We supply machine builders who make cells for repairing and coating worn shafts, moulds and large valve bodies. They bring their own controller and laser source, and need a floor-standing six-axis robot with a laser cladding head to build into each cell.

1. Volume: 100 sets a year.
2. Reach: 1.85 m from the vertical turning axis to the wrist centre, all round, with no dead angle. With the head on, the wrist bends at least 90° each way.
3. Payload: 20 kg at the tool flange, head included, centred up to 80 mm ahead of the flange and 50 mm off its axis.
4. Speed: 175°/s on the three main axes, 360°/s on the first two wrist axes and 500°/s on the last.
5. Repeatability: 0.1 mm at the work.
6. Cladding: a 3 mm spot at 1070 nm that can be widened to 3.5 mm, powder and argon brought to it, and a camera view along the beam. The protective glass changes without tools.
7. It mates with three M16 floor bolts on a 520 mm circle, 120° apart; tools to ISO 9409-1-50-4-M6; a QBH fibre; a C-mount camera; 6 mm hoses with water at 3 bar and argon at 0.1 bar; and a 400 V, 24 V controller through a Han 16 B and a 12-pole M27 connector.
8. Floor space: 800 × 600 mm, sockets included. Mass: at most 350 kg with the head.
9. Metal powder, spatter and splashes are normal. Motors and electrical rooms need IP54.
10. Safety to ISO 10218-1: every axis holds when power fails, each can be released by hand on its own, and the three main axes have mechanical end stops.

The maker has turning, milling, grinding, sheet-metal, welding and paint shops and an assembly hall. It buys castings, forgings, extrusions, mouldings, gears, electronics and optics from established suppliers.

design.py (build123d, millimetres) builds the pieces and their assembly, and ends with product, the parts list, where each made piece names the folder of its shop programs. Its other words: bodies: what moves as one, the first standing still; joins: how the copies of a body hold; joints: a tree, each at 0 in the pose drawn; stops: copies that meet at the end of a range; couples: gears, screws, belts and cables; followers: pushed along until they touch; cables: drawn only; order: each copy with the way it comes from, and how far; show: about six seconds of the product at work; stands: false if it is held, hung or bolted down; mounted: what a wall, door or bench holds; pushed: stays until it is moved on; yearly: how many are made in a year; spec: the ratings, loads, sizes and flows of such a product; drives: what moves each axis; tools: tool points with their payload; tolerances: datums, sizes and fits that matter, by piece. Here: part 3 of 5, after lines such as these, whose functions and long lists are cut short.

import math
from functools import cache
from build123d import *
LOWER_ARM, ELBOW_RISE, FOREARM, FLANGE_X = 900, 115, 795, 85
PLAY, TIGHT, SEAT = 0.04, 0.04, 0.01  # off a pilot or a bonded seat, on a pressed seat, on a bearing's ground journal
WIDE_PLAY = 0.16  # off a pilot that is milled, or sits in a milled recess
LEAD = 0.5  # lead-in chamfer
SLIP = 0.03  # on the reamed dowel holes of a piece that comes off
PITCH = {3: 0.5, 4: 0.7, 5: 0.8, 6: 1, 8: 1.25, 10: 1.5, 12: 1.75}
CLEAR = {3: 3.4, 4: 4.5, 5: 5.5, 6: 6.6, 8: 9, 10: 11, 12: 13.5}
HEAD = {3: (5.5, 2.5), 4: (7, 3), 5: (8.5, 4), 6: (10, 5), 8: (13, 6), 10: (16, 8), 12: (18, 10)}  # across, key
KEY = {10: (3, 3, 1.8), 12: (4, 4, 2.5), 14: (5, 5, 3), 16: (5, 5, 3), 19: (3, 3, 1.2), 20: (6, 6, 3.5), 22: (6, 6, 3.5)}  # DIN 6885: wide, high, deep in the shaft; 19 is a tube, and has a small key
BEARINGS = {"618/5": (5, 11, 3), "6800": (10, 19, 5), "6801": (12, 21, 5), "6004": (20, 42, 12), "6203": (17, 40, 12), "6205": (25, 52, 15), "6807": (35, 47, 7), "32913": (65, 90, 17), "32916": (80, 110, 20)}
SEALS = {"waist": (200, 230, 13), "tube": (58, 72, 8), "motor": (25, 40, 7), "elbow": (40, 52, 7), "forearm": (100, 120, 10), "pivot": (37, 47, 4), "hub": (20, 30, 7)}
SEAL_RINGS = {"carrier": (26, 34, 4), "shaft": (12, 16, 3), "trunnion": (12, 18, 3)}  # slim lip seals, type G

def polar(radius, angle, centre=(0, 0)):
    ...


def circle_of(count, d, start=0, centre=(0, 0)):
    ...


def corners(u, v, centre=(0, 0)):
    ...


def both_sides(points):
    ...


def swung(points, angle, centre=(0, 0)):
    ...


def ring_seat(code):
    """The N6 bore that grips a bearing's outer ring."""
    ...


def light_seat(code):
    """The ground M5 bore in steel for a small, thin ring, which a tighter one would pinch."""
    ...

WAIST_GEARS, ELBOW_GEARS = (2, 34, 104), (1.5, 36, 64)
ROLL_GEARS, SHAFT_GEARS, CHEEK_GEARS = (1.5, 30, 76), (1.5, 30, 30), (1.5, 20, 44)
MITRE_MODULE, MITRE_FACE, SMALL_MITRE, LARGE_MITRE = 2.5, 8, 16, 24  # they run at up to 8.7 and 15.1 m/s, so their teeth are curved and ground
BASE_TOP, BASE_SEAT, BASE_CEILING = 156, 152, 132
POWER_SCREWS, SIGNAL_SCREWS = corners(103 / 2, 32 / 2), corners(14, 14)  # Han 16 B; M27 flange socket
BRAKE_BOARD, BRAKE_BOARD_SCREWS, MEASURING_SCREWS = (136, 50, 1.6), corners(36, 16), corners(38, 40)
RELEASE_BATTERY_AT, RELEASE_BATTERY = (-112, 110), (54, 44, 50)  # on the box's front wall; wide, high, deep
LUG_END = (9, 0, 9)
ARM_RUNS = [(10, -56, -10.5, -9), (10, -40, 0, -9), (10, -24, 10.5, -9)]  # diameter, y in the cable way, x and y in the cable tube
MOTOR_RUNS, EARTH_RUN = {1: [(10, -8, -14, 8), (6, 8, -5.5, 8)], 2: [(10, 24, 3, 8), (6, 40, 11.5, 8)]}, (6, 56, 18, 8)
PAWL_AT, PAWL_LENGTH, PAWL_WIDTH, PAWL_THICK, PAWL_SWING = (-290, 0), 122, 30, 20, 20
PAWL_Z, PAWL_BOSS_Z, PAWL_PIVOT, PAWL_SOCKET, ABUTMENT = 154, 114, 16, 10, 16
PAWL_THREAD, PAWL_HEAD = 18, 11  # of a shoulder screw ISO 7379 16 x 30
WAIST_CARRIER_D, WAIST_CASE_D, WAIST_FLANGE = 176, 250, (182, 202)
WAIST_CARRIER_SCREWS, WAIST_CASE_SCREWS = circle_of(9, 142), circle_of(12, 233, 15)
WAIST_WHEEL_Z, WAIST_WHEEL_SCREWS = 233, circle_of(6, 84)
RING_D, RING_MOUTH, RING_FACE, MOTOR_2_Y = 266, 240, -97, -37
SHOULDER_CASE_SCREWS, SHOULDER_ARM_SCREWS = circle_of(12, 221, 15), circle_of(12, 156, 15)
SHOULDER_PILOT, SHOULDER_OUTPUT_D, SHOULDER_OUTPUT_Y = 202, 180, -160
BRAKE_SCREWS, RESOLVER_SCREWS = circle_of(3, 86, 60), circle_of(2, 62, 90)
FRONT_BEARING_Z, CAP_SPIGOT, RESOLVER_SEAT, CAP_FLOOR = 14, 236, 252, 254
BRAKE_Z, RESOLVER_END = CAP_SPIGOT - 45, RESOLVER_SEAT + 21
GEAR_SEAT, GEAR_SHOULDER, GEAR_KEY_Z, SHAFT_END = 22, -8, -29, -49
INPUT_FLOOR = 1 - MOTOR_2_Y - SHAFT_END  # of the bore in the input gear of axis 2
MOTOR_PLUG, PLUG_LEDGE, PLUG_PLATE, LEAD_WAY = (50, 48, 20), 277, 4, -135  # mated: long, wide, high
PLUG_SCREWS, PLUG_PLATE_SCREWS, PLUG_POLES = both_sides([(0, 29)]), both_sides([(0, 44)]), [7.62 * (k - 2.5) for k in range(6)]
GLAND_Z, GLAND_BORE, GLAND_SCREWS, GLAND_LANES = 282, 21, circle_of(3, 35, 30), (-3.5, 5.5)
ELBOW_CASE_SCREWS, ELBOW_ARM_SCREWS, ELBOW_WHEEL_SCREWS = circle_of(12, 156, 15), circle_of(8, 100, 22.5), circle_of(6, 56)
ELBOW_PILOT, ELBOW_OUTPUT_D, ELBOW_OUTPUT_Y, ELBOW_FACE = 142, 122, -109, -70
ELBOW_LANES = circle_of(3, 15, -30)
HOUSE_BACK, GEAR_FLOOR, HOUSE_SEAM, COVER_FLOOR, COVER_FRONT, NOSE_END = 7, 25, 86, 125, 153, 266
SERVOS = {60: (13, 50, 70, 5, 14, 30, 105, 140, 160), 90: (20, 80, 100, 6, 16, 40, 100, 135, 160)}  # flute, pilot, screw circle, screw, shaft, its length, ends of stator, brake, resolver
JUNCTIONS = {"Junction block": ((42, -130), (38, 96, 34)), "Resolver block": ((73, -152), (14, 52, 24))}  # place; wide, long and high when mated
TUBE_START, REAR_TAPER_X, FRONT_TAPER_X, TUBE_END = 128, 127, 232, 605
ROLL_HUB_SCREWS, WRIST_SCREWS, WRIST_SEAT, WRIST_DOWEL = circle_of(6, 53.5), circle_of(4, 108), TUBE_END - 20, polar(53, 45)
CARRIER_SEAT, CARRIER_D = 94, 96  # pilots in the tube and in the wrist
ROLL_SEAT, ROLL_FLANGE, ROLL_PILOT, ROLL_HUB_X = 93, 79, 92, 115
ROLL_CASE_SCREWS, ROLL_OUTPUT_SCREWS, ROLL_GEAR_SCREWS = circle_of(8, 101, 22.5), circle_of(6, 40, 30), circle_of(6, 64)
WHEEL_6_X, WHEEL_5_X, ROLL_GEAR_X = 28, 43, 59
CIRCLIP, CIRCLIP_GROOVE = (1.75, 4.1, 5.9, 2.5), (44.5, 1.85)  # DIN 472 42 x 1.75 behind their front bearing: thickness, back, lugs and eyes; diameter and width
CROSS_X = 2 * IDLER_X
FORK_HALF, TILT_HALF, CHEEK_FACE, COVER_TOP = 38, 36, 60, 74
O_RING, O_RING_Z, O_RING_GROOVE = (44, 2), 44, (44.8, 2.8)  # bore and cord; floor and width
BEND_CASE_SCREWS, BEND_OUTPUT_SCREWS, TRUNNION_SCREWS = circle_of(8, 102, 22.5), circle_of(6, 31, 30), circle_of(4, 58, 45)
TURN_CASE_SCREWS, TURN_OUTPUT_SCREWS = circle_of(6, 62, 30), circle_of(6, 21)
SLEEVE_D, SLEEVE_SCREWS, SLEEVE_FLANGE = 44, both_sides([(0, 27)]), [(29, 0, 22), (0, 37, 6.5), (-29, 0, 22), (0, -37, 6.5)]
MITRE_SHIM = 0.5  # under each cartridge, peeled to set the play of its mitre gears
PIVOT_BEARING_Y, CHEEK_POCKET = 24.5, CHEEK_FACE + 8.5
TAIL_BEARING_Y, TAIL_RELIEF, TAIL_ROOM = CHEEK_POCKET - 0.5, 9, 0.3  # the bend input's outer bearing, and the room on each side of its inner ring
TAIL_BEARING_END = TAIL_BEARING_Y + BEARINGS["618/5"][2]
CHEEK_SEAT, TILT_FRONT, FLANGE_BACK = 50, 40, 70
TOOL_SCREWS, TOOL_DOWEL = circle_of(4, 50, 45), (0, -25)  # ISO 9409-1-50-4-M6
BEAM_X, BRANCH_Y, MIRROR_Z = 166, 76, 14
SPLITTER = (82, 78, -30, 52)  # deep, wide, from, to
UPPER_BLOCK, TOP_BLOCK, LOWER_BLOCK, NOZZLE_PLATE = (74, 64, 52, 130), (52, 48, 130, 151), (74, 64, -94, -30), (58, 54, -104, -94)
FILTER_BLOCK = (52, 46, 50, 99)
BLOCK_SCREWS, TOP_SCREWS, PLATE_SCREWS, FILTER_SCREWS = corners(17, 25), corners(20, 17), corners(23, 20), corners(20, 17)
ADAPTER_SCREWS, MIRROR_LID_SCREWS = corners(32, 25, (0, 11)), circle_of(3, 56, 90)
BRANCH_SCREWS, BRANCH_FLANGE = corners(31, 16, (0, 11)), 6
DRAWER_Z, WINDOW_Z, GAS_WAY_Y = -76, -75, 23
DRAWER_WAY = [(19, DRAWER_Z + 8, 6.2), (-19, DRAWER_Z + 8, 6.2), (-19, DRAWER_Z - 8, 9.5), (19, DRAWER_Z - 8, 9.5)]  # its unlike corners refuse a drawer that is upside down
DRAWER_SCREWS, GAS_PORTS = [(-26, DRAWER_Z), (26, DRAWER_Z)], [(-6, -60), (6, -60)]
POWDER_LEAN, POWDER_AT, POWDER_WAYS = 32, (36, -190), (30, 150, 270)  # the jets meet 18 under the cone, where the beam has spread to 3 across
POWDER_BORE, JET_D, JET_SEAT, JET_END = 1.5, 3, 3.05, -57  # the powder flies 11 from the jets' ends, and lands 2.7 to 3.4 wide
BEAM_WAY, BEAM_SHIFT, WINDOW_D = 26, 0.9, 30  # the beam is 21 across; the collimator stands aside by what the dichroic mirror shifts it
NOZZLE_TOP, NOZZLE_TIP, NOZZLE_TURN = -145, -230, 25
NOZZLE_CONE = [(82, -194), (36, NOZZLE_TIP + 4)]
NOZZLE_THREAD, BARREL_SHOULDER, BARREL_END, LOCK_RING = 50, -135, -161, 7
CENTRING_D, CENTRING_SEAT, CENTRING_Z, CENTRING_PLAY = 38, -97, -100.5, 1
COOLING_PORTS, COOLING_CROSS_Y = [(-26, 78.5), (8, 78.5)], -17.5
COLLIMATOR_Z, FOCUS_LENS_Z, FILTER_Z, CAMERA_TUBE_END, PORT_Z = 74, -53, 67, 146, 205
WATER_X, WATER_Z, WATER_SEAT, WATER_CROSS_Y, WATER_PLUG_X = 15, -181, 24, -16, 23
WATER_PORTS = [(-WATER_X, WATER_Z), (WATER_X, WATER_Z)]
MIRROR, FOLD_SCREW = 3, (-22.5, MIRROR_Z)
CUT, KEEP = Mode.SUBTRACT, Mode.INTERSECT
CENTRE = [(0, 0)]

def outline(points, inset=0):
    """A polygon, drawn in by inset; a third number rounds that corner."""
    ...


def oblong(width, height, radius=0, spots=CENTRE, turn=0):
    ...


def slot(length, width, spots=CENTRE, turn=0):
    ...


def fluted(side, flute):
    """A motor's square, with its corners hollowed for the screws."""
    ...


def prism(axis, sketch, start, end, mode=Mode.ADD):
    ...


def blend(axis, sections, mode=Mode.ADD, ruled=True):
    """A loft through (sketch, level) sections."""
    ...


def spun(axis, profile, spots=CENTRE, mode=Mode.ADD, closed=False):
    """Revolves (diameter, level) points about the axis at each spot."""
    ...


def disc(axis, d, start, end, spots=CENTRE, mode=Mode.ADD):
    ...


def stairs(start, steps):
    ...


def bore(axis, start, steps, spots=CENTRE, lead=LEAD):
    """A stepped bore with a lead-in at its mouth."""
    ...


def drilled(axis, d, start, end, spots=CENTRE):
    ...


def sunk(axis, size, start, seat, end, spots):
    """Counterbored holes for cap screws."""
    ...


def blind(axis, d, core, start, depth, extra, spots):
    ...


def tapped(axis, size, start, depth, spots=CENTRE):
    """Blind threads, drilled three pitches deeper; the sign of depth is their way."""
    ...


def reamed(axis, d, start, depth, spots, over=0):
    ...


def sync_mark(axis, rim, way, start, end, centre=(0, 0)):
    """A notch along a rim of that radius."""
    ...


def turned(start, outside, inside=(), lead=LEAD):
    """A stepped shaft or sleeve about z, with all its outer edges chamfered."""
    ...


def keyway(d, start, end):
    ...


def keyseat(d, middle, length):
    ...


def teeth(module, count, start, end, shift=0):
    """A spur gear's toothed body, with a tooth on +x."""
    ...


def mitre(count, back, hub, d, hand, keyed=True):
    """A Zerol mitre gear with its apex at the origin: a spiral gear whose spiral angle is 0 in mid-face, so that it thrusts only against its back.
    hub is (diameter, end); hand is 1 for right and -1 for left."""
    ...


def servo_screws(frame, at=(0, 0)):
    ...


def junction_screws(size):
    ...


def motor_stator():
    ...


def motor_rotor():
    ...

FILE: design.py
def brake_magnet():
    with BuildPart() as piece:
        turned(BRAKE_Z - 2, [(100, CAP_SPIGOT)], [(44, BRAKE_Z + 3.8), (78, BRAKE_Z + 10.2), (44, CAP_SPIGOT)])
        tapped("Z", 5, CAP_SPIGOT, -10, BRAKE_SCREWS)
    return piece.part


def brake_disc():
    with BuildPart() as piece:
        turned(BRAKE_Z, [(34, BRAKE_Z + 4), (74, BRAKE_Z + 10), (34, BRAKE_Z + 20)], [(20, BRAKE_Z + 20)])
        keyway(20, BRAKE_Z, BRAKE_Z + 20)
    return piece.part


def resolver_stator():
    with BuildPart() as piece:
        turned(RESOLVER_SEAT, [(70 - PLAY, RESOLVER_SEAT + 3), (52, RESOLVER_END + 2)], [(33, RESOLVER_END + 2)], 0.3)
        drilled("Z", CLEAR[3], RESOLVER_SEAT, RESOLVER_SEAT + 3, RESOLVER_SCREWS)
    return piece.part


def resolver_rotor():
    with BuildPart() as piece:
        turned(RESOLVER_SEAT + 3, [(32, RESOLVER_END)], [(12, RESOLVER_END)])
        keyway(12, RESOLVER_SEAT + 3, RESOLVER_END)
    return piece.part


# ================================================================ gears and shafts
def make_waist_pinion():
    with BuildPart() as piece:
        teeth(*WAIST_GEARS[:2], -61, -41)
        turned(-42, [(42, GEAR_SHOULDER)])
        bore("Z", GEAR_SHOULDER, [(GEAR_SEAT, -61)], lead=0.3)
        bore("Z", -61, [(30, SHAFT_END - 1)])
        keyway(GEAR_SEAT, -61, GEAR_SHOULDER)
    return piece.part


def make_waist_wheel():
    with BuildPart() as piece:
        teeth(*WAIST_GEARS[::2], 0, 18)
        bore("Z", 18, [(180, 8)])
        bore("Z", 0, [(70, 8)])
        drilled("Z", CLEAR[5], 0, 8, WAIST_WHEEL_SCREWS)
    return piece.part


def servo_pinion(frame, pair, start, end):
    """Keyed, and shrunk onto a servo's shaft up to its collar; z runs from the motor's flange along the shaft."""
    d, length = SERVOS[frame][4:6]
    with BuildPart() as piece:
        teeth(*pair[:2], start, end)
        turned(8, [(d + 14, start + 1)])
        bore("Z", 8, [(d - SEAT, end)])
        keyway(d, 8, end)
        if end > length + 5:
            bore("Z", end, [(d + 6, length + 1)])
    return piece.part


def make_elbow_pinion():
    return servo_pinion(90, ELBOW_GEARS, 27, 43)


def make_roll_pinion():
    return servo_pinion(60, ROLL_GEARS, ROLL_GEAR_X - HOUSE_BACK, ROLL_GEAR_X - HOUSE_BACK + 10)


def make_bend_pinion():
    return servo_pinion(60, SHAFT_GEARS, WHEEL_5_X - HOUSE_BACK, WHEEL_5_X - HOUSE_BACK + 12)


def make_turn_pinion():
    return servo_pinion(60, SHAFT_GEARS, WHEEL_6_X - HOUSE_BACK, WHEEL_6_X - HOUSE_BACK + 12)


def make_elbow_wheel():
    with BuildPart() as piece:
        teeth(*ELBOW_GEARS[::2], 28, 42)
        bore("Z", 42, [(46, 28)])
        drilled("Z", CLEAR[4], 28, 42, ELBOW_WHEEL_SCREWS)
    return piece.part


def make_roll_gear():
    with BuildPart() as piece:
        teeth(*ROLL_GEARS[::2], ROLL_GEAR_X, ROLL_GEAR_X + 10)
        bore("Z", ROLL_GEAR_X + 10, [(53, ROLL_GEAR_X)])
        sunk("Z", 4, ROLL_GEAR_X, ROLL_GEAR_X + 4.5, ROLL_GEAR_X + 10, ROLL_GEAR_SCREWS)
    return piece.part


def make_roll_hub():
    """Joins the reducer's cup to the tube. Its rim bears on the rear taper bearing and draws the two together."""
    with BuildPart() as piece:
        turned(ROLL_HUB_X - 3, [(26 - PLAY, ROLL_HUB_X), (72, REAR_TAPER_X), (42 - PLAY, TUBE_START + 3.5)], [(22, REAR_TAPER_X - SEALS["hub"][2]), (SEALS["hub"][1], REAR_TAPER_X), (34, TUBE_START + 3.5)], 0.3)
        sunk("Z", 5, ROLL_HUB_X, ROLL_HUB_X + 6, REAR_TAPER_X, ROLL_HUB_SCREWS)
        tapped("Z", 5, ROLL_HUB_X, 8.2, ROLL_OUTPUT_SCREWS)
    return piece.part


def make_preload_shim():
    """Between hub and tube. It is fitted too thick, and each leaf that is peeled off draws the taper bearings 0.05 closer."""
    with BuildPart() as piece:
        disc("Z", 64, 0, TUBE_START - REAR_TAPER_X)
        drilled("Z", 43, 0, TUBE_START - REAR_TAPER_X)
        drilled("Z", CLEAR[5], 0, TUBE_START - REAR_TAPER_X, ROLL_HUB_SCREWS)
    return piece.part


MITRE_X = FOREARM + CROSS_X
CARRIER_END, BEND_SHAFT_ENDS, BEND_KEY_X, SHAFT_SEAL_DEPTH = MITRE_X - 37, (WHEEL_5_X + 5, MITRE_X - 32), WHEEL_5_X + 19, 5
BEND_KEYWAY_END = BEND_KEY_X - 4.5
CIRCLIP_X = MITRE_X - 56 - CIRCLIP[0]  # the groove's spare width lies under the bearing's corner, so that it gives no end play


def make_bend_shaft():
    """The hollow shaft of axis 5. Its wheel slides on over a key; the mitre gear's seat is knurled. Each end holds a seal for the shaft inside."""
    (start, end), seat = BEND_SHAFT_ENDS, SEAL_RINGS["shaft"][1]
    outside = [(19 - PLAY, WHEEL_5_X + 24), (20 - PLAY, TUBE_START + 3), (20 + SEAT, TUBE_START + 16.5), (22, MITRE_X - 56), (20 + SEAT, MITRE_X - 44), (19 + TIGHT, end)]
    with BuildPart() as piece:
        turned(start, outside, [(seat, start + SHAFT_SEAL_DEPTH), (14, end - SHAFT_SEAL_DEPTH), (seat, end)], 0.3)
        keyseat(19, BEND_KEY_X, 8)
    return piece.part


def make_bend_wheel():
    with BuildPart() as piece:
        teeth(*SHAFT_GEARS[::2], WHEEL_5_X, WHEEL_5_X + 12)
        turned(WHEEL_5_X + 11, [(30, WHEEL_5_X + 24)])
        bore("Z", WHEEL_5_X + 24, [(BEARINGS["6800"][1], WHEEL_5_X + 1)], lead=0.3)
        bore("Z", WHEEL_5_X, [(BEARINGS["6800"][1], WHEEL_5_X + 1)], lead=0.3)
        keyway(19, BEND_KEYWAY_END, WHEEL_5_X + 24)
        drilled("X", 4, 0, 15, [(0, BEND_KEYWAY_END)])  # the keyway runs out here, short of the bearing's seat
    return piece.part


def make_turn_shaft():
    with BuildPart() as piece:
        turned(WHEEL_6_X, [(10 - PLAY, WHEEL_5_X - 1), (10 + SEAT, WHEEL_5_X + 5.5), (12, MITRE_X - 32), (10 + SEAT, MITRE_X - 25), (10 - PLAY, MITRE_X - 16)], lead=0.3)
        keyseat(10, WHEEL_6_X + 6, 6)
        keyseat(10, MITRE_X - 21, 6)
    return piece.part


def make_turn_wheel():
    with BuildPart() as piece:
        teeth(*SHAFT_GEARS[::2], WHEEL_6_X, WHEEL_6_X + 12)
        turned(WHEEL_6_X + 11, [(18, WHEEL_5_X - 1)])
        bore("Z", WHEEL_5_X - 1, [(10, WHEEL_6_X)], lead=0.3)
        keyway(10, WHEEL_6_X, WHEEL_5_X)
    return piece.part


def cross_shaft(shoulder):
    with BuildPart() as piece:
        turned(shoulder - 7.5, [(10 - PLAY, shoulder), (12 + SEAT, CHEEK_FACE - 1), (10 - PLAY, CHEEK_FACE + 7.5)], lead=0.3)
        tapped("Z", 4, shoulder - 7.5, 12)
        keyseat(10, shoulder - 3.5, 6)
        keyseat(10, CHEEK_FACE + 3, 6)
    return piece.part


def make_long_cross_shaft():
    return cross_shaft(25)


def make_short_cross_shaft():
    return cross_shaft(35)


def make_cheek_gear():
    with BuildPart() as piece:
        teeth(*CHEEK_GEARS[:2], CHEEK_FACE + 0.5, CHEEK_FACE + 7.5)
        disc("Z", 14.6, CHEEK_FACE - 1, CHEEK_FACE + 1)
        bore("Z", CHEEK_FACE - 1, [(10, CHEEK_FACE + 8)], lead=0.3)
        keyway(10, CHEEK_FACE - 1, CHEEK_FACE + 8)
    return piece.part


def make_idler():
    with BuildPart() as piece:
        teeth(*CHEEK_GEARS[::2], CHEEK_FACE + 1, CHEEK_FACE + 7.5)
        bore("Z", CHEEK_FACE + 1, [(light_seat("6800"), CHEEK_FACE + 6), (16, CHEEK_FACE + 8)], lead=0.3)
    return piece.part


def cartridge_bore(inner_end, waist=17):
    """The outer rings slide in, so that these thin bearings keep their clearance."""
    _, seat, width = BEARINGS["6801"]
    return [(seat, inner_end + width), (waist, CHEEK_FACE - 1 - width), (seat, CHEEK_FACE - 1)]


def make_bearing_sleeve():
    """A small mitre gear passes through its seat, so that cartridge comes out whole."""
    seat = CHEEK_SEAT + MITRE_SHIM
    with BuildPart() as piece:
        turned(35, [(SLEEVE_D - PLAY, seat + 1), (30, CHEEK_FACE - 1)], cartridge_bore(35), 0.3)
        with BuildPart():
            prism("Z", outline(SLEEVE_FLANGE), seat, seat + 4)
            drilled("Z", 28, seat, seat + 4)
        drilled("Z", CLEAR[4], seat, seat + 4, SLEEVE_SCREWS)
    return piece.part


def make_trunnion():
    seat = CHEEK_SEAT + MITRE_SHIM
    with BuildPart() as piece:
        turned(PIVOT_BEARING_Y, [(35 + SEAT, PIVOT_BEARING_Y + BEARINGS["6807"][2]), (SEALS["pivot"][0], FORK_HALF + 1), (48 - PLAY, seat), (68, seat + 4), (30, CHEEK_FACE - 1)], cartridge_bore(25, SEAL_RINGS["trunnion"][1]), 0.3)
        spun("Z", corners(2, O_RING_GROOVE[1] / 2, (O_RING_GROOVE[0] + 2, O_RING_Z)), mode=CUT, closed=True)
        drilled("Z", CLEAR[4], seat, seat + 4, TRUNNION_SCREWS)
    return piece.part


def make_trunnion_shim():
    """A full ring under the trunnion's flange, peeled like the washers under the other cartridges."""
    with BuildPart() as piece:
        disc("Z", 68, 0, MITRE_SHIM)
        drilled("Z", 48.6, 0, MITRE_SHIM)
        drilled("Z", CLEAR[4], 0, MITRE_SHIM, TRUNNION_SCREWS)
    return piece.part


def make_shaft_carrier():
    """Pressed into the tube up to its shoulder. It centres the wrist, and carries the front bearing of the inner shafts and the seal that shuts the wrist's oil in.
    A retaining ring holds that bearing against the thrust of the mitre gears."""
    ring = SEAL_RINGS["carrier"]
    with BuildPart() as piece:
        turned(TUBE_END - 5, [(CARRIER_SEAT + 2 * TIGHT, TUBE_END + 0.2), (CARRIER_D - PLAY, TUBE_END + 4.8), (54, CARRIER_END)], [(ring_seat("6004"), MITRE_X - 44), (31, CARRIER_END - ring[2]), (ring[1], CARRIER_END)])
        drilled("Z", CIRCLIP_GROOVE[0], CIRCLIP_X, CIRCLIP_X + CIRCLIP_GROOVE[1])
    return piece.part


# ================================================================ cladding head
def block(size, at=(0, 0)):
    deep, wide, low, high = size
    prism("Z", oblong(deep, wide, 3, [at]), low, high)


def corner_notches(size, levels, face=1):
    deep, wide = size[:2]
    spots = [(side * wide / 2, z) for side in (-1, 1) for z in levels]
    prism("X", oblong(7, 12, 3.2, spots), face * deep / 2, face * (deep / 2 - 16), CUT)


def mirror_slot(turn, start):
    """The mirror's coated face is bonded against the wall that lies on the beam's axis."""
    prism("Z", oblong(60, MIRROR + 0.1, spots=[polar(MIRROR / 2 + 0.05, turn + 90)], turn=turn), start, start + 6, CUT)


def make_head_adapter():
    """Its back fits ISO 9409-1-50-4-M6."""
    front = BEAM_X - SPLITTER[0] / 2
    with BuildSketch() as plate:
        add(oblong(SPLITTER[1], 64, 5, [(0, 11)]))
        Circle(63 / 2)
        fillet(plate.vertices().filter_by_position(Axis.X, -30, 30), 8.5)
    with BuildPart() as piece:
        prism("Z", plate.sketch, front - 10, front)
        turned(FLANGE_X - 5, [(31.5 - PLAY, FLANGE_X), (63, front - 5)])
        sunk("Z", 6, front, FLANGE_X + 10, FLANGE_X, TOOL_SCREWS)
        reamed("Z", 6, FLANGE_X, 11, [TOOL_DOWEL], SLIP)
        drilled("Z", 5, front - 10, front, ADAPTER_SCREWS)  # M5
    return piece.part

def make_splitter_block():
    deep, wide, low, high = SPLITTER
    with BuildPart() as piece:
        prism("X", outline([(wide / 2, low, 3), (wide / 2, high, 3), (6 - wide / 2, high), (-wide / 2, high - 6), (-wide / 2, low + 10), (8 - wide / 2, low)]), -deep / 2, deep / 2)
        bore("X", deep / 2, [(48, -22)], [(0, MIRROR_Z)])
        drilled("Z", BEAM_WAY + 2, low, high)
        drilled("Y", 25, 0, wide / 2, [(0, MIRROR_Z)])
        tapped("Z", 4, high, -10, swung(BLOCK_SCREWS, 0, (0, -BEAM_SHIFT)))
        tapped("Z", 4, low, 10, BLOCK_SCREWS)
        tapped("X", 3, deep / 2, -7, swung(MIRROR_LID_SCREWS, 0, (0, MIRROR_Z)))
        sunk("X", 5, deep / 2, deep / 2 - 21, -deep / 2, ADAPTER_SCREWS)
        tapped("Y", 4, wide / 2, -12, BRANCH_SCREWS)
    return piece.part


def make_splitter_lid():
    face = SPLITTER[0] / 2
    with BuildPart() as piece:
        turned(18, [(48 - WIDE_PLAY, face), (65, face + 6)])
        mirror_slot(45, 18)
        prism("Z", oblong(34, 16, 3), face + 6, face + 11)
        tapped("Z", 4, face + 11, -8, [(-11, 0), (0, 0), (11, 0)])
        sunk("Z", 3, face + 6, face + 2.5, face, MIRROR_LID_SCREWS)
    return piece.part


def make_mirror_block():
    deep, wide, high = FILTER_BLOCK[:3]
    near, far = SPLITTER[1] / 2, BRANCH_Y + wide / 2
    with BuildPart() as piece:
        prism("X", outline([(near, -10), (far - 16, -10), (far, 6), (far, high), (near, high)]), -deep / 2, deep / 2)
        prism("Y", oblong(72, 42, spots=[(0, 11)]), near, near + BRANCH_FLANGE)
        bore("X", -deep / 2, [(36, 15)], [(BRANCH_Y, MIRROR_Z)])
        drilled("Y", 25, near, BRANCH_Y, [(0, MIRROR_Z)])
        drilled("Z", 25, MIRROR_Z, high, [(0, BRANCH_Y)])
        tapped("Z", 4, high, -8, swung(FILTER_SCREWS, 0, (0, BRANCH_Y)))
        drilled("Y", CLEAR[4], near, near + BRANCH_FLANGE, BRANCH_SCREWS)
        drilled("Y", 3, far, BRANCH_Y + 16, [FOLD_SCREW])  # M3
    return piece.part


def make_mirror_plug():
    """Turned by its rim to aim the camera's view, then locked by a set screw."""
    face = FILTER_BLOCK[0] / 2
    with BuildPart() as piece:
        turned(14, [(36 - WIDE_PLAY, face), (40, face + 3)])
        mirror_slot(-45, 14)
    return piece.part


def make_upper_block():
    """The water-cooled collimator."""
    deep, wide, low, high = UPPER_BLOCK
    with BuildPart() as piece:
        block(UPPER_BLOCK)
        corner_notches(UPPER_BLOCK, (low + 13, high - 24))
        bore("Z", low, [(32, COLLIMATOR_Z - 14), (31, COLLIMATOR_Z - 10), (30.1, COLLIMATOR_Z), (25, high)], lead=0)  # M32 x 1 under the lens seat
        blind("Y", 5, 4.2, -wide / 2, 6, wide / 2 + COOLING_CROSS_Y - 4, COOLING_PORTS)  # the water passes behind the lens seat
        blind("X", 5, 4.2, -deep / 2, 6.5, deep / 2 + COOLING_PORTS[1][0] - 4, [(COOLING_CROSS_Y, COOLING_PORTS[1][1])])
        sunk("Z", 4, high, low + 32, low, BLOCK_SCREWS)
        tapped("Z", 4, high, -10, TOP_SCREWS)
        tapped("X", 3, UPPER_BLOCK[0] / 2, -4, [(-18, 100), (0, 100), (18, 100), (0, 78)])
    return piece.part


def make_top_block():
    _, _, low, high = TOP_BLOCK
    with BuildPart() as piece:
        block(TOP_BLOCK)
        drilled("Z", 32, low, high)  # M32 x 1
        sunk("Z", 4, high, low + 8, low, TOP_SCREWS)
    return piece.part


def make_filter_block():
    _, _, low, high = FILTER_BLOCK
    with BuildPart() as piece:
        block(FILTER_BLOCK)
        for face in (-1, 1):
            corner_notches(FILTER_BLOCK, (76,), face)
        bore("Z", high, [(32, FILTER_Z + 7), (31, FILTER_Z + 3), (30.1, FILTER_Z), (25, low)], lead=0)  # M32 x 1 over the filter's seat
        sunk("Z", 4, high, low + 10, low, FILTER_SCREWS)
    return piece.part


def make_camera_tube():
    low = FILTER_BLOCK[3]
    with BuildPart() as piece:
        turned(low - 10, [(32, low - 2.5), (30, low), (45, 123), (47, 129), (41, CAMERA_TUBE_END)])  # M32 x 1 at both ends
        bore("Z", CAMERA_TUBE_END, [(32, CAMERA_TUBE_END - 12), (31, CAMERA_TUBE_END - 17), (22, low - 10)], lead=0)
    return piece.part


def make_lens_ring():
    with BuildPart() as piece:  # M32 x 1
        turned(0, [(29.5, 5), (32, 11)], [(BEAM_WAY, 11)], 0.3)
        prism("Z", oblong(40, 3), 9.5, 11, CUT)
    return piece.part


def drawer_section(inset):
    return outline([(y, z, radius - inset) for y, z, radius in DRAWER_WAY], inset)


def make_lower_block():
    deep, wide, low, high = LOWER_BLOCK
    with BuildPart() as piece:
        block(LOWER_BLOCK)
        corner_notches(LOWER_BLOCK, (high - 12,))
        bore("Z", high, [(32, FOCUS_LENS_Z + 9), (31, FOCUS_LENS_Z + 5), (30.1, FOCUS_LENS_Z), (BEAM_WAY, low)], lead=0)  # M32 x 1 over the lens seat
        prism("X", drawer_section(0), deep / 2, -20, CUT)
        blend("X", [(drawer_section(0), deep / 2 - 1), (drawer_section(-1), deep / 2)], CUT)
        sunk("Z", 4, low, high - 32, high, BLOCK_SCREWS)
        tapped("Z", 4, low, 8.5, PLATE_SCREWS)
        tapped("X", 3, deep / 2, -6, DRAWER_SCREWS)
        tapped("Y", 5, wide / 2, -6, GAS_PORTS)  # M5, shield gas
        for x, z in GAS_PORTS:  # the gas is led down past the window and in over the nozzle plate
            drilled("Z", 4, low, z + 3, [(x, GAS_WAY_Y)])
            prism("Z", oblong(4.6, 19, 2.2, [(0.7 * x, 0.7 * GAS_WAY_Y)], -math.degrees(math.atan(x / GAS_WAY_Y))), low, low + 3, CUT)
    return piece.part


def make_window_drawer():
    face = LOWER_BLOCK[0] / 2
    with BuildPart() as piece:
        prism("X", drawer_section(0.1), -18, face)
        blend("X", [(drawer_section(1.1), -19), (drawer_section(0.1), -18)])
        prism("X", oblong(62, 22, 3, [(0, DRAWER_Z)]), face, face + 4)
        bore("Z", DRAWER_Z + 8, [(WINDOW_D + 0.1, WINDOW_Z), (BEAM_WAY, DRAWER_Z - 8)], lead=0)
        drilled("X", CLEAR[3], face, face + 4, DRAWER_SCREWS)
    return piece.part


def make_nozzle_plate():
    deep, _, low, high = NOZZLE_PLATE
    room = CENTRING_D + 2 * CENTRING_PLAY
    with BuildPart() as piece:
        block(NOZZLE_PLATE)
        bore("Z", high, [(room + 6, CENTRING_SEAT), (room, low)], lead=0)
        for axis in "XY":
            drilled(axis, 3, -deep / 2, deep / 2, [(0, CENTRING_Z)])  # M3
        sunk("Z", 4, low, high - 5, high, PLATE_SCREWS)
    return piece.part


def make_centring_ring():
    """Four set screws shift it, and the nozzle with it, onto the beam. Screwed home, the barrel clamps the plate against its rim."""
    low, high = NOZZLE_PLATE[2] + 0.5, NOZZLE_PLATE[3] - 0.3
    with BuildPart() as piece:  # M32 x 1
        turned(low, [(CENTRING_D, CENTRING_SEAT), (CENTRING_D + 6, high)], lead=0.3)
        drilled("Z", 32, low, high)
    return piece.part


def make_nozzle_barrel():
    """M32 x 1 above, M50 x 1 below. Screwing the nozzle down by 10 widens the spot from 3 to 4.2."""
    top = NOZZLE_PLATE[2]
    with BuildPart() as piece:
        turned(BARREL_END, [(NOZZLE_THREAD, BARREL_SHOULDER - 2.5), (NOZZLE_THREAD - 2, BARREL_SHOULDER), (55, top), (30, top + 2.5), (32, top + 9)], [(24, top + 9)])
    return piece.part


def make_lock_ring():
    """M50 x 1; locks the nozzle at its height, with the powder tubes turned as wanted."""
    top = NOZZLE_TOP + LOCK_RING
    with BuildPart() as piece:
        turned(NOZZLE_TOP, [(64, top)])
        drilled("Z", NOZZLE_THREAD, NOZZLE_TOP, top)
        drilled("Z", 4, NOZZLE_TOP + 3, top, circle_of(24, 66))
    return piece.part


def powder_ports():
    return [Rot(0, 0, way) * Pos(POWDER_AT[0], 0, POWDER_AT[1]) * Rot(0, POWDER_LEAN, 0) for way in POWDER_WAYS]


def spanner_holes():
    """Square to the cone, at shares of its length."""
    (top_d, top), (tip_d, tip) = NOZZLE_CONE
    lean = math.degrees(math.atan2((top_d - tip_d) / 2, top - tip))
    return [Pos((top_d + (tip_d - top_d) * share) / 2, 0, top + (tip - top) * share) * Rot(0, 90 + lean, 0) for share in (0.2, 0.75)]


def make_nozzle():
    with BuildPart() as piece:
        outside = [(57, NOZZLE_TOP), (58, NOZZLE_TOP - LEAD), (58, -168), (65, -175), (65, -188), (82, -193), *NOZZLE_CONE, (22, NOZZLE_TIP)]
        spun("Z", [*outside, *stairs(NOZZLE_TIP, [(8, NOZZLE_TIP + 20), (20, BARREL_END - 6), (NOZZLE_THREAD - 1, BARREL_END - 2), (NOZZLE_THREAD, NOZZLE_TOP)])], closed=True)  # M50 x 1
        with Locations(*spanner_holes()):
            Cylinder(2, 6, mode=CUT)
        with BuildPart(mode=Mode.PRIVATE) as passage:
            spun("Z", [(4, 6), (4, -6), (JET_SEAT, -6.3), (JET_SEAT, JET_END)])
        with Locations(*powder_ports()):
            add(passage.part, mode=CUT)
        bore("Y", 33, [(11, WATER_SEAT), (5, WATER_SEAT - 6), (4.2, WATER_CROSS_Y - 3)], WATER_PORTS, 0)  # M5; the water runs round three sides of the beam
        bore("X", 33, [(9, WATER_PLUG_X), (5, WATER_PLUG_X - 6.5), (4.2, -WATER_X - 3)], [(WATER_CROSS_Y, WATER_Z)], 0)  # M5, plugged
    return piece.part


def make_powder_tube():
    with BuildPart() as piece:
        turned(-6, [(4 - PLAY, 40), (7, 50)], lead=0.3)
        drilled("Z", POWDER_BORE, -6, 50)
    return piece.part


def make_powder_jet():
    """Carries the powder tube's bore on through the cone without a step, and stands out under it. Its copper leads the pool's heat into the cooled cone."""
    with BuildPart() as piece:
        disc("Z", JET_D, JET_END, -6)
        drilled("Z", POWDER_BORE, JET_END, -6)
    return piece.part


def make_brake_board():
    with BuildPart() as piece:
        prism("Z", oblong(*BRAKE_BOARD[:2]), 0, BRAKE_BOARD[2])
        drilled("Z", 3.2, 0, BRAKE_BOARD[2], BRAKE_BOARD_SCREWS)
    return piece.part


# ================================================================ bought parts
def cap_screw(size, length):
    head, key = HEAD[size]
    with BuildPart() as piece:
        spun("Z", [(0.8 * size, -length), (size, 0.1 * size - length), (size, 0), (head, 0), (head, 0.9 * size), (head - 0.2 * size, size)])
        prism("Z", outline(circle_of(6, key / math.cos(math.pi / 6))), 0.45 * size, size, CUT)
    return piece.part


def flat_screw(size, length):
    with BuildPart() as piece:
        spun("Z", [(size, -length), (size, -0.62 * size), (2.24 * size, 0)])
        prism("Z", outline(circle_of(6, 0.7 * size)), -0.4 * size, 0, CUT)
    return piece.part


def set_screw(size, length):
    with BuildPart() as piece:
        turned(-length, [(size, 0)])
        prism("Z", outline(circle_of(6, 0.58 * size)), -0.4 * size, 0, CUT)
    return piece.part


def round_part(start, outside, inside=(), lead=0.3):
    with BuildPart() as piece:
        turned(start, outside, inside, lead)
    return piece.part


def inner_ring(d, split, width):
    return round_part(0, [(split, 0.3 * width), (split + 0.6, 0.7 * width), (split, width)], [(d, width)])


def outer_ring(split, d, width):
    return round_part(0, [(d, width)], [(split + 0.06, 0.3 * width - 0.03), (split + 0.66, 0.7 * width + 0.03), (split + 0.06, width)])


def lip_seal(shaft, d, width):
    wall = min(2, (d - shaft) / 5)
    lip = (width - wall) / 2
    with BuildPart() as piece:
        spun("Z", [(d, 0), (d, width), (shaft + wall / 2, width), (shaft, width / 2), (shaft, lip), (shaft + 2 * wall, lip), (shaft + 2.5 * wall, width - wall), (d - 2 * wall, width - wall), (d - 2 * wall, 0)], closed=True)
    return piece.part


def shoulder_screw():
    head = PAWL_SOCKET + PAWL_THICK
    with BuildPart() as piece:
        turned(-PAWL_THREAD, [(12, 0), (PAWL_PIVOT - 0.05, head), (24, head + PAWL_HEAD)], lead=0.3)
        prism("Z", outline(circle_of(6, 9.2)), head + PAWL_HEAD / 2, head + PAWL_HEAD, CUT)
    return piece.part


def oil_plug(length):
    with BuildPart() as piece:
        turned(-length, [(10, 0), (14, 3)])
        prism("Z", outline(circle_of(6, 5.8)), -2, 3, CUT)
    return piece.part


def o_ring(d, cord):
    with BuildPart() as piece:
        Torus((d + cord) / 2, cord / 2)
    return piece.part


def key_outline(d, middle, length):
    _, high, deep = KEY[d]
    prism("X", slot(length, KEY[d][0], [(0, middle)], 90), d / 2 - deep, d / 2 - deep + high)


def parallel_key(d, length):
    with BuildPart() as piece:
        key_outline(d, 0, length)
    return piece.part


def waist_case():
    with BuildPart() as piece:
        turned(160, [(SEALS["waist"][0], WAIST_FLANGE[0]), (WAIST_CASE_D - PLAY, WAIST_FLANGE[1]), (199, 220)], [(WAIST_CARRIER_D + 0.06, 182), (188, 202), (WAIST_CARRIER_D + 0.06, 220)])
        sunk("Z", 10, WAIST_FLANGE[0], WAIST_FLANGE[1] - 10, WAIST_FLANGE[1], WAIST_CASE_SCREWS)
    return piece.part


def waist_carrier():
    with BuildPart() as piece:
        turned(BASE_SEAT, [(WAIST_CARRIER_D - WIDE_PLAY, 158), (WAIST_CARRIER_D - PLAY, 182.05), (187.9, 201.95), (WAIST_CARRIER_D - PLAY, 225)], [(64, 195), (82, 205), (76.1, 225)])
        tapped("Z", 12, BASE_SEAT, 22, WAIST_CARRIER_SCREWS)
    return piece.part


def waist_input():
    with BuildPart() as piece:
        turned(195.05, [(81.9, 204.95), (76, 226), (96, WAIST_WHEEL_Z), (70 - PLAY, WAIST_WHEEL_Z + 7)], [(62, WAIST_WHEEL_Z + 7)])
        drilled("Z", 5, 226, WAIST_WHEEL_Z, WAIST_WHEEL_SCREWS)
    return piece.part


def shoulder_case():
    with BuildPart() as piece:
        turned(58, [(SHOULDER_PILOT - PLAY, -RING_FACE), (238, 127), (202, 152)], [(SHOULDER_OUTPUT_D + 0.06, 97), (192, 127), (SHOULDER_OUTPUT_D + 0.06, 152)])
        drilled("Z", CLEAR[10], -RING_FACE, 127, SHOULDER_CASE_SCREWS)
    return piece.part


def shoulder_output():
    with BuildPart() as piece:
        turned(56, [(SHOULDER_OUTPUT_D - PLAY, 97.05), (191.9, 126.95), (SHOULDER_OUTPUT_D - PLAY, 153), (SHOULDER_OUTPUT_D - WIDE_PLAY, -SHOULDER_OUTPUT_Y)])
        bore("Z", 56, [(42.1, 104), (30.1, 150)])
        bore("Z", -SHOULDER_OUTPUT_Y, [(22, 152), (18, 150)])
        tapped("Z", 12, -SHOULDER_OUTPUT_Y, -23, SHOULDER_ARM_SCREWS)
    return piece.part


def shoulder_input():
    with BuildPart() as piece:
        turned(45, [(42, 103), (30, 149)])
        bore("Z", 45, [(GEAR_SEAT, INPUT_FLOOR)], lead=0.3)
        keyway(GEAR_SEAT, 45, INPUT_FLOOR)
        sunk("Z", 8, 149, INPUT_FLOOR + 12, INPUT_FLOOR, CENTRE)
    return piece.part


def elbow_case():
    with BuildPart() as piece:
        turned(45, [(ELBOW_PILOT - PLAY, -ELBOW_FACE), (170, 89), (142, 102)], [(ELBOW_OUTPUT_D + 0.06, 70), (132, 89), (ELBOW_OUTPUT_D + 0.06, 102)])
        drilled("Z", CLEAR[6], -ELBOW_FACE, 89, ELBOW_CASE_SCREWS)
    return piece.part


def elbow_output():
    with BuildPart() as piece:
        turned(45, [(ELBOW_OUTPUT_D - PLAY, 70.05), (131.9, 88.95), (ELBOW_OUTPUT_D - PLAY, 103), (ELBOW_OUTPUT_D - WIDE_PLAY, -ELBOW_OUTPUT_Y)], [(66.1, 60), (72, 90), (66.1, 100), (42, -ELBOW_OUTPUT_Y)])
        tapped("Z", 8, -ELBOW_OUTPUT_Y, -16, ELBOW_ARM_SCREWS)
    return piece.part


def elbow_input():
    with BuildPart() as piece:
        turned(36, [(46 - PLAY, 42), (66, 60.05), (71.9, 89.95), (66, 99.95)], [(42, 99.95)])
        tapped("Z", 4, 42, 8, ELBOW_WHEEL_SCREWS)
    return piece.part


def roll_case():
    with BuildPart() as piece:
        turned(ROLL_FLANGE - 8, [(90, ROLL_FLANGE), (110, ROLL_SEAT), (ROLL_PILOT - PLAY, ROLL_SEAT + 3)], [(72.1, ROLL_FLANGE - 6), (80, ROLL_FLANGE - 2), (72.1, ROLL_FLANGE), (83.1, ROLL_SEAT + 3)], 0.3)
        drilled("Z", CLEAR[5], ROLL_FLANGE, ROLL_SEAT, ROLL_CASE_SCREWS)
    return piece.part


def roll_output():
    with BuildPart() as piece:
        turned(ROLL_FLANGE + 1, [(83, ROLL_HUB_X - 2), (52, ROLL_HUB_X)], [(80, ROLL_HUB_X - 5), (26, ROLL_HUB_X)], 0.3)
        drilled("Z", CLEAR[5], ROLL_HUB_X - 5, ROLL_HUB_X, ROLL_OUTPUT_SCREWS)
    return piece.part


def roll_input():
    """The cup's screws go in through its holes."""
    face = ROLL_GEAR_X + 10
    with BuildPart() as piece:
        turned(face - 4, [(53 - PLAY, face), (72, ROLL_FLANGE - 5.95), (79.9, ROLL_FLANGE - 2.05), (72, ROLL_FLANGE + 1), (79.9, ROLL_SEAT)], [(33, ROLL_SEAT)], 0.3)
        drilled("Z", 9, face - 4, ROLL_SEAT, ROLL_OUTPUT_SCREWS)
        tapped("Z", 4, face, 8, ROLL_GEAR_SCREWS)
    return piece.part


def bend_case():
    with BuildPart() as piece:
        turned(FORK_HALF, [(92 - PLAY, CHEEK_SEAT), (110, CHEEK_SEAT + 6)], [(74.1, 44), (82, 50), (74.1, CHEEK_SEAT + 6)], 0.3)
        drilled("Z", CLEAR[3], CHEEK_SEAT, CHEEK_SEAT + 6, BEND_CASE_SCREWS)
    return piece.part


def bend_output():
    with BuildPart() as piece:
        turned(TILT_HALF - 2.5, [(22 - PLAY, TILT_HALF), (74, 44.05), (81.9, 49.95), (74, 57)], lead=0.3)
        bore("Z", 57, [(58.1, 54), (62.1, 46), (58.1, TILT_HALF + 4)])
        drilled("Z", CLEAR[5], TILT_HALF, TILT_HALF + 4, BEND_OUTPUT_SCREWS)
    return piece.part


def bend_input():
    """The cup's screws go in through its holes."""
    with BuildPart() as piece:
        turned(46.05, [(62, 53.95), (58, 56), (14, CHEEK_FACE - 1), (10 - PLAY, CHEEK_FACE + 7.5), (6.5, TAIL_BEARING_Y - TAIL_ROOM), (BEARINGS["618/5"][0] - SEAT, TAIL_BEARING_END - 0.2)], lead=0.3)
        drilled("Z", 9, 46, 56, BEND_OUTPUT_SCREWS)
        key_outline(10, CHEEK_FACE + 3, 6)
    return piece.part


def turn_case():
    with BuildPart() as piece:
        turned(TILT_FRONT - 3, [(50 - PLAY, TILT_FRONT), (70, FLANGE_BACK - 1)], [(14.1, 43), (44, 55), (52, 63), (46.1, FLANGE_BACK - 1)], 0.3)
        sunk("Z", 3, FLANGE_BACK - 1, TILT_FRONT + 24, TILT_FRONT, TURN_CASE_SCREWS)
        sync_mark("Z", 35, 0, TILT_FRONT, FLANGE_BACK)  # serves axes 5 and 6
    return piece.part


def turn_output():
    with BuildPart() as piece:
        turned(55.05, [(51.9, 62.95), (46, FLANGE_BACK)], lead=0.3)
        bore("Z", FLANGE_BACK, [(12, FLANGE_BACK - 3)])
        tapped("Z", 4, FLANGE_BACK, -9, TURN_OUTPUT_SCREWS)
    return piece.part


def turn_input():
    with BuildPart() as piece:
        turned(16, [(10 - PLAY, 25), (14, 43.05), (43, 54.9)], lead=0.3)
        key_outline(10, 21, 6)
    return piece.part


def servo_stator(frame):
    flute, pilot, _, size, d, _, back = SERVOS[frame][:7]
    with BuildPart() as piece:
        prism("Z", oblong(frame, frame, 4), 0, -8)
        prism("Z", fluted(frame, flute), -8, -back)
        turned(-1, [(pilot - PLAY, 3)])
        bore("Z", -back, [(frame * 0.55, -14), (d + 1.1, 3)], lead=0)
        drilled("Z", CLEAR[size], 0, -8, servo_screws(frame))
    return piece.part


def servo_rotor(frame):
    d, length, back, _, end = SERVOS[frame][4:]
    with BuildPart() as piece:
        turned(8 - end, [(10, 8 - back), (frame * 0.55 - 1, -14.05), (d + 1, 8), (d + SEAT, length)])
        key_outline(d, length / 2 + 4, length - 12)
    return piece.part


def servo_brake(frame):
    back, end = SERVOS[frame][6:8]
    with BuildPart() as piece:
        turned(-end, [(frame - 3, -back)], [(10.1, -back)])
    return piece.part


def servo_resolver(frame):
    start, end = SERVOS[frame][7:]
    with BuildPart() as piece:
        turned(-end, [(frame - 6, -start)], lead=2)
        bore("Z", -start, [(11, 6 - end)], lead=0)
        prism("Z", oblong(12, 16, 2, [(-9, 0), (9, 0)]), -end, -end - 12)  # keyed plugs for power and resolver
    return piece.part


def power_socket():
    with BuildPart() as piece:
        prism("Z", oblong(114, 43, 4), 0, 4)
        prism("Z", oblong(93, 40, 5), 4, 26)
        prism("Z", oblong(84, 33, 6), 0, -16)
        prism("Z", oblong(84, 32, 3), 26, 14, CUT)
        drilled("Z", CLEAR[4], 0, 4, POWER_SCREWS)
    return piece.part


def signal_socket():
    with BuildPart() as piece:
        prism("Z", oblong(37, 37, 4), 0, 4)
        turned(-14, [(23.5, 0), (27, 22)])
        bore("Z", 22, [(21, 8)])
        drilled("Z", CLEAR[4], 0, 4, SIGNAL_SCREWS)
    return piece.part


def measuring_board():
    with BuildPart() as piece:
        prism("Z", oblong(86, 90, 2), 0, 1.6)
        prism("Z", oblong(12, 60, 1, [(28, 0)]), 1.6, 16)
        prism("Z", oblong(18, 18, 0, [(2, 20), (2, -12)]), 1.6, 4)
        drilled("Z", 3.2, 0, 1.6, MEASURING_SCREWS)
    return piece.part


def cuboid(width, depth, height, radius=1):
    with BuildPart() as piece:
        prism("Z", oblong(width, depth, radius), 0, height)
    return piece.part


def junction_block(size):
    wide, long, high = size
    with BuildPart() as piece:
        prism("Z", oblong(wide, long + 20, 2), 0, 3)
        prism("Z", oblong(wide, long, 2), 3, high)
        drilled("Z", CLEAR[4], 0, 3, junction_screws(size))
    return piece.part


def motor_plug():
    with BuildPart() as piece:
        prism("Z", oblong(*MOTOR_PLUG[:2], 1), 0, MOTOR_PLUG[2])
        prism("Z", oblong(12, 66, 2), 0, 3)
        drilled("Z", CLEAR[3], 0, 3, PLUG_SCREWS)
    return piece.part


def grommet():
    with BuildPart() as piece:
        turned(-13, [(GLAND_BORE, 2), (GLAND_BORE + 3.5, 19)], lead=1)
        for (d, *_), lane in zip(MOTOR_RUNS[1], GLAND_LANES):
            drilled("Z", d, -13, 19, [(lane, 0)])
    return piece.part


def elbow_grommet():
    with BuildPart() as piece:
        turned(0, [(36, 14)], lead=1)
        drilled("Z", ARM_RUNS[0][0], 0, 14, ELBOW_LANES)
    return piece.part


def disc_spring():
    with BuildPart() as piece:
        spun("Z", [(39.6, 0), (39.6, 0.5), (25.5, 1.3), (25.5, 0.8)], closed=True)
    return piece.part


def circlip():
    """As it sits in its groove, with its gap on +x."""
    (thick, back, lug, eye), rim = CIRCLIP, CIRCLIP_GROOVE[0] / 2
    eyes = both_sides([polar(rim - lug / 2, 22)])
    with BuildPart() as piece:
        disc("Z", 2 * rim, 0, thick)
        drilled("Z", 2 * rim - 1.5 * back, 0, thick, [(back / 4, 0)])
        prism("Z", oblong(rim, 2 * eyes[0][1], spots=[(rim, 0)]), 0, thick, CUT)
        disc("Z", lug - 0.1, 0, thick, eyes)
        drilled("Z", eye, 0, thick, eyes)
    return piece.part


def earth_lug():
    with BuildPart() as piece:
        prism("Z", slot(18, 10, [(4, 0)]), 0, 1)
        disc("Z", 6, 1, LUG_END[2], [LUG_END[:2]])
        drilled("Z", 5.3, 0, 1)
    return piece.part


def battery_clip():
    with BuildPart() as piece:
        half = [(10.5, 0), (10.2, 14), (9.7, 14), (10, 0.5)]
        prism("Y", outline(half + [(-x, z) for x, z in reversed(half)]), -5, 5)
    return piece.part


def fibre_socket():
    low = TOP_BLOCK[3]
    with BuildPart() as piece:
        turned(low - 10, [(32, low - 2), (30, low), (46, 184), (52, PORT_Z)], [(22, PORT_Z)], 1)
        drilled("X", 4, 23, 27, [(0, 199)])  # shows where the bayonet is open
        spun("Y", stairs(20, [(9, 28), (6, 32)]), [(0, low + 8)])  # nipple for purge air
    return piece.part


def camera_lens():
    with BuildPart() as piece:
        turned(CAMERA_TUBE_END - 10, [(32, CAMERA_TUBE_END - 2), (30, CAMERA_TUBE_END), (40, 150), (36, 190), (31, PORT_Z)], [(16, PORT_Z - 8), (25.4, PORT_Z)], 1)
        drilled("Z", 4, 158, 190, circle_of(12, 38.5))
    return piece.part


def lens(top_radius, under_radius=0):
    """Its curved faces are 25 across, inside a flat rim; a negative radius is hollow."""
    with BuildPart() as piece:
        with BuildSketch(Plane.XZ):
            with BuildLine():
                Polyline((12.5, 0), (15, 0), (15, 5), (12.5, 5))
                poles = []
                for z, radius in ((0, -under_radius), (5, top_radius)):
                    poles.append((0, z + (12.5**2 / 2 / radius if radius else 0)))
                    RadiusArc((12.5, z), poles[-1], -radius) if radius else Line((12.5, z), poles[-1])
                Line(*poles)
            make_face()
        revolve(axis=Axis.Z)
    return piece.part


# ================================================================ list of pieces
ORANGE, WHITE_METAL = "#fa6a05 paint", "#c9cacd aluminium"
IRON, CAST_ALU, ALU, GEAR_STEEL, STEEL, SHEET = "ductile iron", "aluminium A356", "aluminium 6061-T6", "alloy steel 42CrMo4", "steel C45", "mild steel S235"
PIECES, MAKERS = {}, {}


def made(material, finish, *names):
    for name in names:
        folder = name.lower().replace(" ", "_")
        PIECES[name] = {"folder": folder, "material": material, "finish": finish}
        MAKERS[name] = (globals()["make_" + folder],)


def bought(name, what, maker, grams=None, finish="steel", **more):
    PIECES[name] = {"bought": what, "finish": finish, **({"grams": grams} if grams else {}), **more}
    MAKERS[name] = maker


def threads(size, level, depth, spots=CENTRE, male=False, pitch=None):
    return [{"male": male, "d": size, "pitch": pitch or PITCH[size], "from": [x, y, level], "to": [x, y, level + depth]} for x, y in spots]


def copies(name):
    maker, *sizes = MAKERS[name]
    piece = maker(*sizes)
    return [place * piece for place in PLACES[name]]


made(IRON, ORANGE, "Base", "Turret", "Lower arm", "Forearm tube")
made(CAST_ALU, ORANGE, "Socket cover", "Arm house", "Gear cover", "Wrist housing", "Wrist cover")
made(ALU, ORANGE, "Seal collar", "Motor shield", "Motor housing", "Motor cap", "Motor lid", "Gland plate", "Tilt housing", "Rating plate", "Clamp bracket")
made(SHEET, ORANGE, "Box roof", "Floor plate", "Guard plate", "Stop pin")
made(GEAR_STEEL, ORANGE, "Stop pawl")
made(CAST_ALU, ORANGE, "Motor hood", "Elbow motor cover")
made("rubber NBR", "#f0621e rubber", "Bumper", "Elbow bumper")
made("rubber NBR", "black rubber", "Socket gasket", "Lid gasket", "Hood gasket", "Elbow cover gasket", "Clamp liner", "Turret grommet")
made("foam", "black rubber", "Harness seal", "Elbow cover seal")
made("stainless steel 304", "steel", "Preload shim", "Trunnion shim", "Bearing retainer", "Nose strip")
made("acetal (POM)", "dark grey plastic", "Cable clamp", "Harness clamp", "Lead clamp", "Button guard")
made(ALU, WHITE_METAL, "Harness bracket", "Plug plate")
made(STEEL, "blackened steel", "Waist cable tube", "Elbow cable tube", "Bearing sleeve", "Trunnion", "Tool flange", "Roll hub")
made(GEAR_STEEL, "steel", "Motor shaft", "Waist pinion", "Waist wheel", "Elbow pinion", "Elbow wheel", "Roll pinion", "Roll gear", "Bend pinion", "Bend wheel", "Bend shaft")
made(GEAR_STEEL, "steel", "Turn pinion", "Turn wheel", "Turn shaft", "Long cross shaft", "Short cross shaft", "Cheek gear", "Idler")
made(ALU, WHITE_METAL, "Shaft carrier", "Head adapter", "Splitter block", "Splitter lid", "Mirror block", "Mirror plug", "Upper block", "Top block", "Camera tube", "Filter block")
made(ALU, WHITE_METAL, "Lower block", "Window drawer", "Nozzle plate", "Nozzle barrel", "Lock ring")
made("brass C360", "brass", "Lens ring", "Centring ring")
made("brass C360", "chrome", "Nozzle", "Powder tube")
made("copper", "chrome", "Powder jet")
made("FR4", "green plastic", "Brake board")
for name, d, level, depth, male in (
    ("Top block", 32, TOP_BLOCK[3], TOP_BLOCK[2] - TOP_BLOCK[3], False),
    ("Upper block", 32, UPPER_BLOCK[2], 8, False),
    ("Filter block", 32, FILTER_BLOCK[3], -25, False),
    ("Camera tube", 32, FILTER_BLOCK[3] - 2.5, -7.5, True),
    ("Camera tube", 32, CAMERA_TUBE_END, -12, False),
    ("Lens ring", 32, 11, -6, True),
    ("Lower block", 32, LOWER_BLOCK[3], -14, False),
    ("Centring ring", 32, NOZZLE_PLATE[2] + 0.5, 9.2, False),
    ("Nozzle barrel", 32, NOZZLE_PLATE[2] + 2.5, 6.5, True),
    ("Nozzle barrel", NOZZLE_THREAD, BARREL_END, BARREL_SHOULDER - 2.5 - BARREL_END, True),
    ("Lock ring", NOZZLE_THREAD, NOZZLE_TOP, LOCK_RING, False),
    ("Nozzle", NOZZLE_THREAD, NOZZLE_TOP, BARREL_END - 2 - NOZZLE_TOP, False),
):
    PIECES[name].setdefault("threads", []).extend(threads(d, level, depth, male=male, pitch=1))

# Reducers and servos have the ratings and main sizes of their types; their pilots and screw circles are drawn to suit
REDUCER_1 = "hollow cycloidal reducer RV-100C, 36.75:1, 980 N m, with main bearings and centre pinion"
bought("Waist reducer case", REDUCER_1, (waist_case,), 7500, "blackened steel")
bought("Waist reducer carrier", REDUCER_1, (waist_carrier,), 11500, threads=threads(12, BASE_SEAT, 22, WAIST_CARRIER_SCREWS))
bought("Waist reducer input", REDUCER_1, (waist_input,), 600, threads=threads(5, WAIST_WHEEL_Z, -7, WAIST_WHEEL_SCREWS))
REDUCER_2 = "cycloidal reducer RV-160N, 125.21:1, 1600 N m, with main bearings, lip seal and input gear"
bought("Shoulder reducer case", REDUCER_2, (shoulder_case,), 6000, "blackened steel")
bought("Shoulder reducer output", REDUCER_2, (shoulder_output,), 15500, threads=threads(12, -SHOULDER_OUTPUT_Y, -23, SHOULDER_ARM_SCREWS))
bought("Shoulder reducer input", REDUCER_2, (shoulder_input,), 650)
REDUCER_3 = "hollow cycloidal reducer TS 170 H, 69:1, 420 N m, sealed, with main bearings"
bought("Elbow reducer case", REDUCER_3, (elbow_case,), 2700, "blackened steel")
bought("Elbow reducer output", REDUCER_3, (elbow_output,), 4400, threads=threads(8, -ELBOW_OUTPUT_Y, -16, ELBOW_ARM_SCREWS))
bought("Elbow reducer input", REDUCER_3, (elbow_input,), 900, threads=threads(4, 42, 8, ELBOW_WHEEL_SCREWS))
REDUCER_4 = "hollow cup strain wave reducer size 32, 30:1, 54 N m, with input bearing"
bought("Roll reducer case", REDUCER_4, (roll_case,), 520)
bought("Roll reducer output", REDUCER_4, (roll_output,), 170)
bought("Roll reducer input", REDUCER_4, (roll_input,), 560, threads=threads(4, ROLL_GEAR_X + 10, 8, ROLL_GEAR_SCREWS))
REDUCER_5 = "short cup strain wave reducer size 25, 80:1, 44 N m, with input shaft and sealed crossed roller bearing"
bought("Bend reducer case", REDUCER_5, (bend_case,), 380)
bought("Bend reducer output", REDUCER_5, (bend_output,), 400)
bought("Bend reducer input", REDUCER_5, (bend_input,), 120)
REDUCER_6 = "strain wave reducer size 20, 50:1, 17 N m, sealed, with crossed roller bearing and an input shaft in its own bearings"
bought("Turn reducer case", REDUCER_6, (turn_case,), 400, ORANGE)
bought("Turn reducer output", REDUCER_6, (turn_output,), 180, threads=threads(4, FLANGE_BACK, -9, TURN_OUTPUT_SCREWS))
bought("Turn reducer input", REDUCER_6, (turn_input,), 90)
for name, frame, what, masses in (
    ("Elbow servo", 90, "AC servo motor 90 mm, 400 V, 1.5 kW, 4 N m, 12 N m peak, 4000 rpm, with keyed shaft, oil seal, 24 V brake and resolver", (2400, 900, 900, 300)),
    ("Wrist servo", 60, "AC servo motor 60 mm, 400 V, 0.6 kW, 1.3 N m, 3.8 N m peak, 5000 rpm, with keyed shaft, oil seal, 24 V brake and resolver", (950, 400, 400, 150)),
):
    for part, maker, grams in zip(("stator", "rotor", "brake", "resolver"), (servo_stator, servo_rotor, servo_brake, servo_resolver), masses):
        bought(f"{name} {part}", what, (maker, frame), grams, "steel" if part in ("rotor", "brake") else "black paint")
# The mitre gears come from a gear maker in matched pairs, with their bores finished; their hubs are drawn to suit
for name, count, sizes, hand, grams in (
    ("Driving mitre", LARGE_MITRE, (34, (26, 44), BEARINGS["6800"][1]), 1, 150),
    ("Driven mitre", LARGE_MITRE, (34, (14.6, 35), 10), -1, 140),
    ("Small mitre", SMALL_MITRE, (24, (14.6, 25), 10), 1, 55),
    ("Small mitre left", SMALL_MITRE, (24, (14.6, 25), 10), -1, 55),
):
    what = f"ground Zerol spiral mitre gear, module {MITRE_MODULE}, {count} teeth, {'right' if hand > 0 else 'left'} hand, case-hardened to 60 HRC, crowned, DIN 3965 quality 6, for 25 m/s"
    bought(name, what, (mitre, count, *sizes, hand, name != "Driving mitre"), grams, material="case-hardening steel 16MnCr5")
FRAMELESS = "frameless AC servo motor 116 x 108 with keyed stator, 400 V, 1.36 N m/A, 15 N m to 3700 rpm (5.8 kW intermittent), 40 N m peak"
bought("Motor stator", FRAMELESS, (motor_stator,), 5200, "copper")
bought("Motor rotor", FRAMELESS, (motor_rotor,), 2200)
BRAKE, RESOLVER = "spring-applied brake 24 V 20 W, 20 N m", "frameless resolver size 21"
bought("Brake magnet", BRAKE, (brake_magnet,), 1600, "blackened steel", threads=threads(5, CAP_SPIGOT, -10, BRAKE_SCREWS))
bought("Brake disc", BRAKE, (brake_disc,), 180)
bought("Resolver stator", RESOLVER, (resolver_stator,), 190, "brass")

bought("Resolver rotor", RESOLVER, (resolver_rotor,), 80)
bought("Power socket", "modular panel socket Han 16 B, 500 V, 6 poles of 40 A, 20 poles of 16 A, and earth", (power_socket,), 190, "grey paint")
bought("Signal socket", "round panel socket M27, 12 poles, 24 V", (signal_socket,), 45)
bought("Measuring board", "resolver measuring board, 6 channels, 24 V 3 W", (measuring_board,), 70, "green plastic")
bought("Battery", "lithium backup battery pack 3.6 V with protection", (cuboid, 20, 54, 18, 4), 40, "blue plastic")
bought("Release battery", "nickel-metal hydride battery pack 24 V 0.8 Ah, 20 cells, in a flanged case", (junction_block, RELEASE_BATTERY), 280, "blue plastic")
bought("Button cap", "silicone plunger cap for a 10 mm hole", (round_part, -13.4, [(4, -7), (12, -5), (11, 0), (14, 3)]), 1, "black rubber", material="silicone")
bought("Grommet", "sleeve grommet for a 23 mm bore, and cables of 10 and 6 mm", (grommet,), 9, "black rubber", material="rubber NBR")
bought("Elbow grommet", "slit sealing insert for a 34 mm bore and three 10 mm cables", (elbow_grommet,), 13, "black rubber", material="rubber NBR")
bought("Junction block", "terminal block with two keyed plugs, 2 x 12 poles at 7.62 pitch, 500 V 16 A", (junction_block, JUNCTIONS["Junction block"][1]), 130, "green plastic")
bought("Resolver block", "signal connector block with its keyed plug, 2 x 12 poles at 3.5 pitch, 50 V", (junction_block, JUNCTIONS["Resolver block"][1]), 25, "grey plastic")
bought("Oil plug", "collar screw plug M10 x 8 with sealing ring", (oil_plug, 8), 5, ORANGE, threads=threads(10, 0, -8, male=True))
bought("Drain plug", "collar screw plug M10 x 1, 5 long, with captive sealing ring", (oil_plug, 5), 4, "blackened steel", threads=threads(10, 0, -5, male=True, pitch=1))
bought("Trunnion ring", "O-ring {} x {}".format(*O_RING), (o_ring, *O_RING), 1, "black rubber", material="rubber FKM")
bought("Reducer cap", "sealing end cap 22 x 7, with a steel insert", (round_part, 0, [(22.2, 7)]), 4, "black rubber", material="rubber NBR")
bought("Fibre socket", "QBH fibre receiver with bayonet lock, M32 x 1", (fibre_socket,), 260, WHITE_METAL, threads=threads(32, TOP_BLOCK[3] - 2, -8, male=True, pitch=1))
bought("Fibre plug", "dust plug for a QBH receiver", (round_part, PORT_Z - 12, [(22 + TIGHT, PORT_Z), (33, PORT_Z + 7)]), 10, "light grey plastic", material="LDPE")
bought("Camera lens", "focusing video lens f 100, M32 x 1 to C-mount", (camera_lens,), 150, WHITE_METAL, threads=threads(32, CAMERA_TUBE_END - 2, -8, male=True, pitch=1))
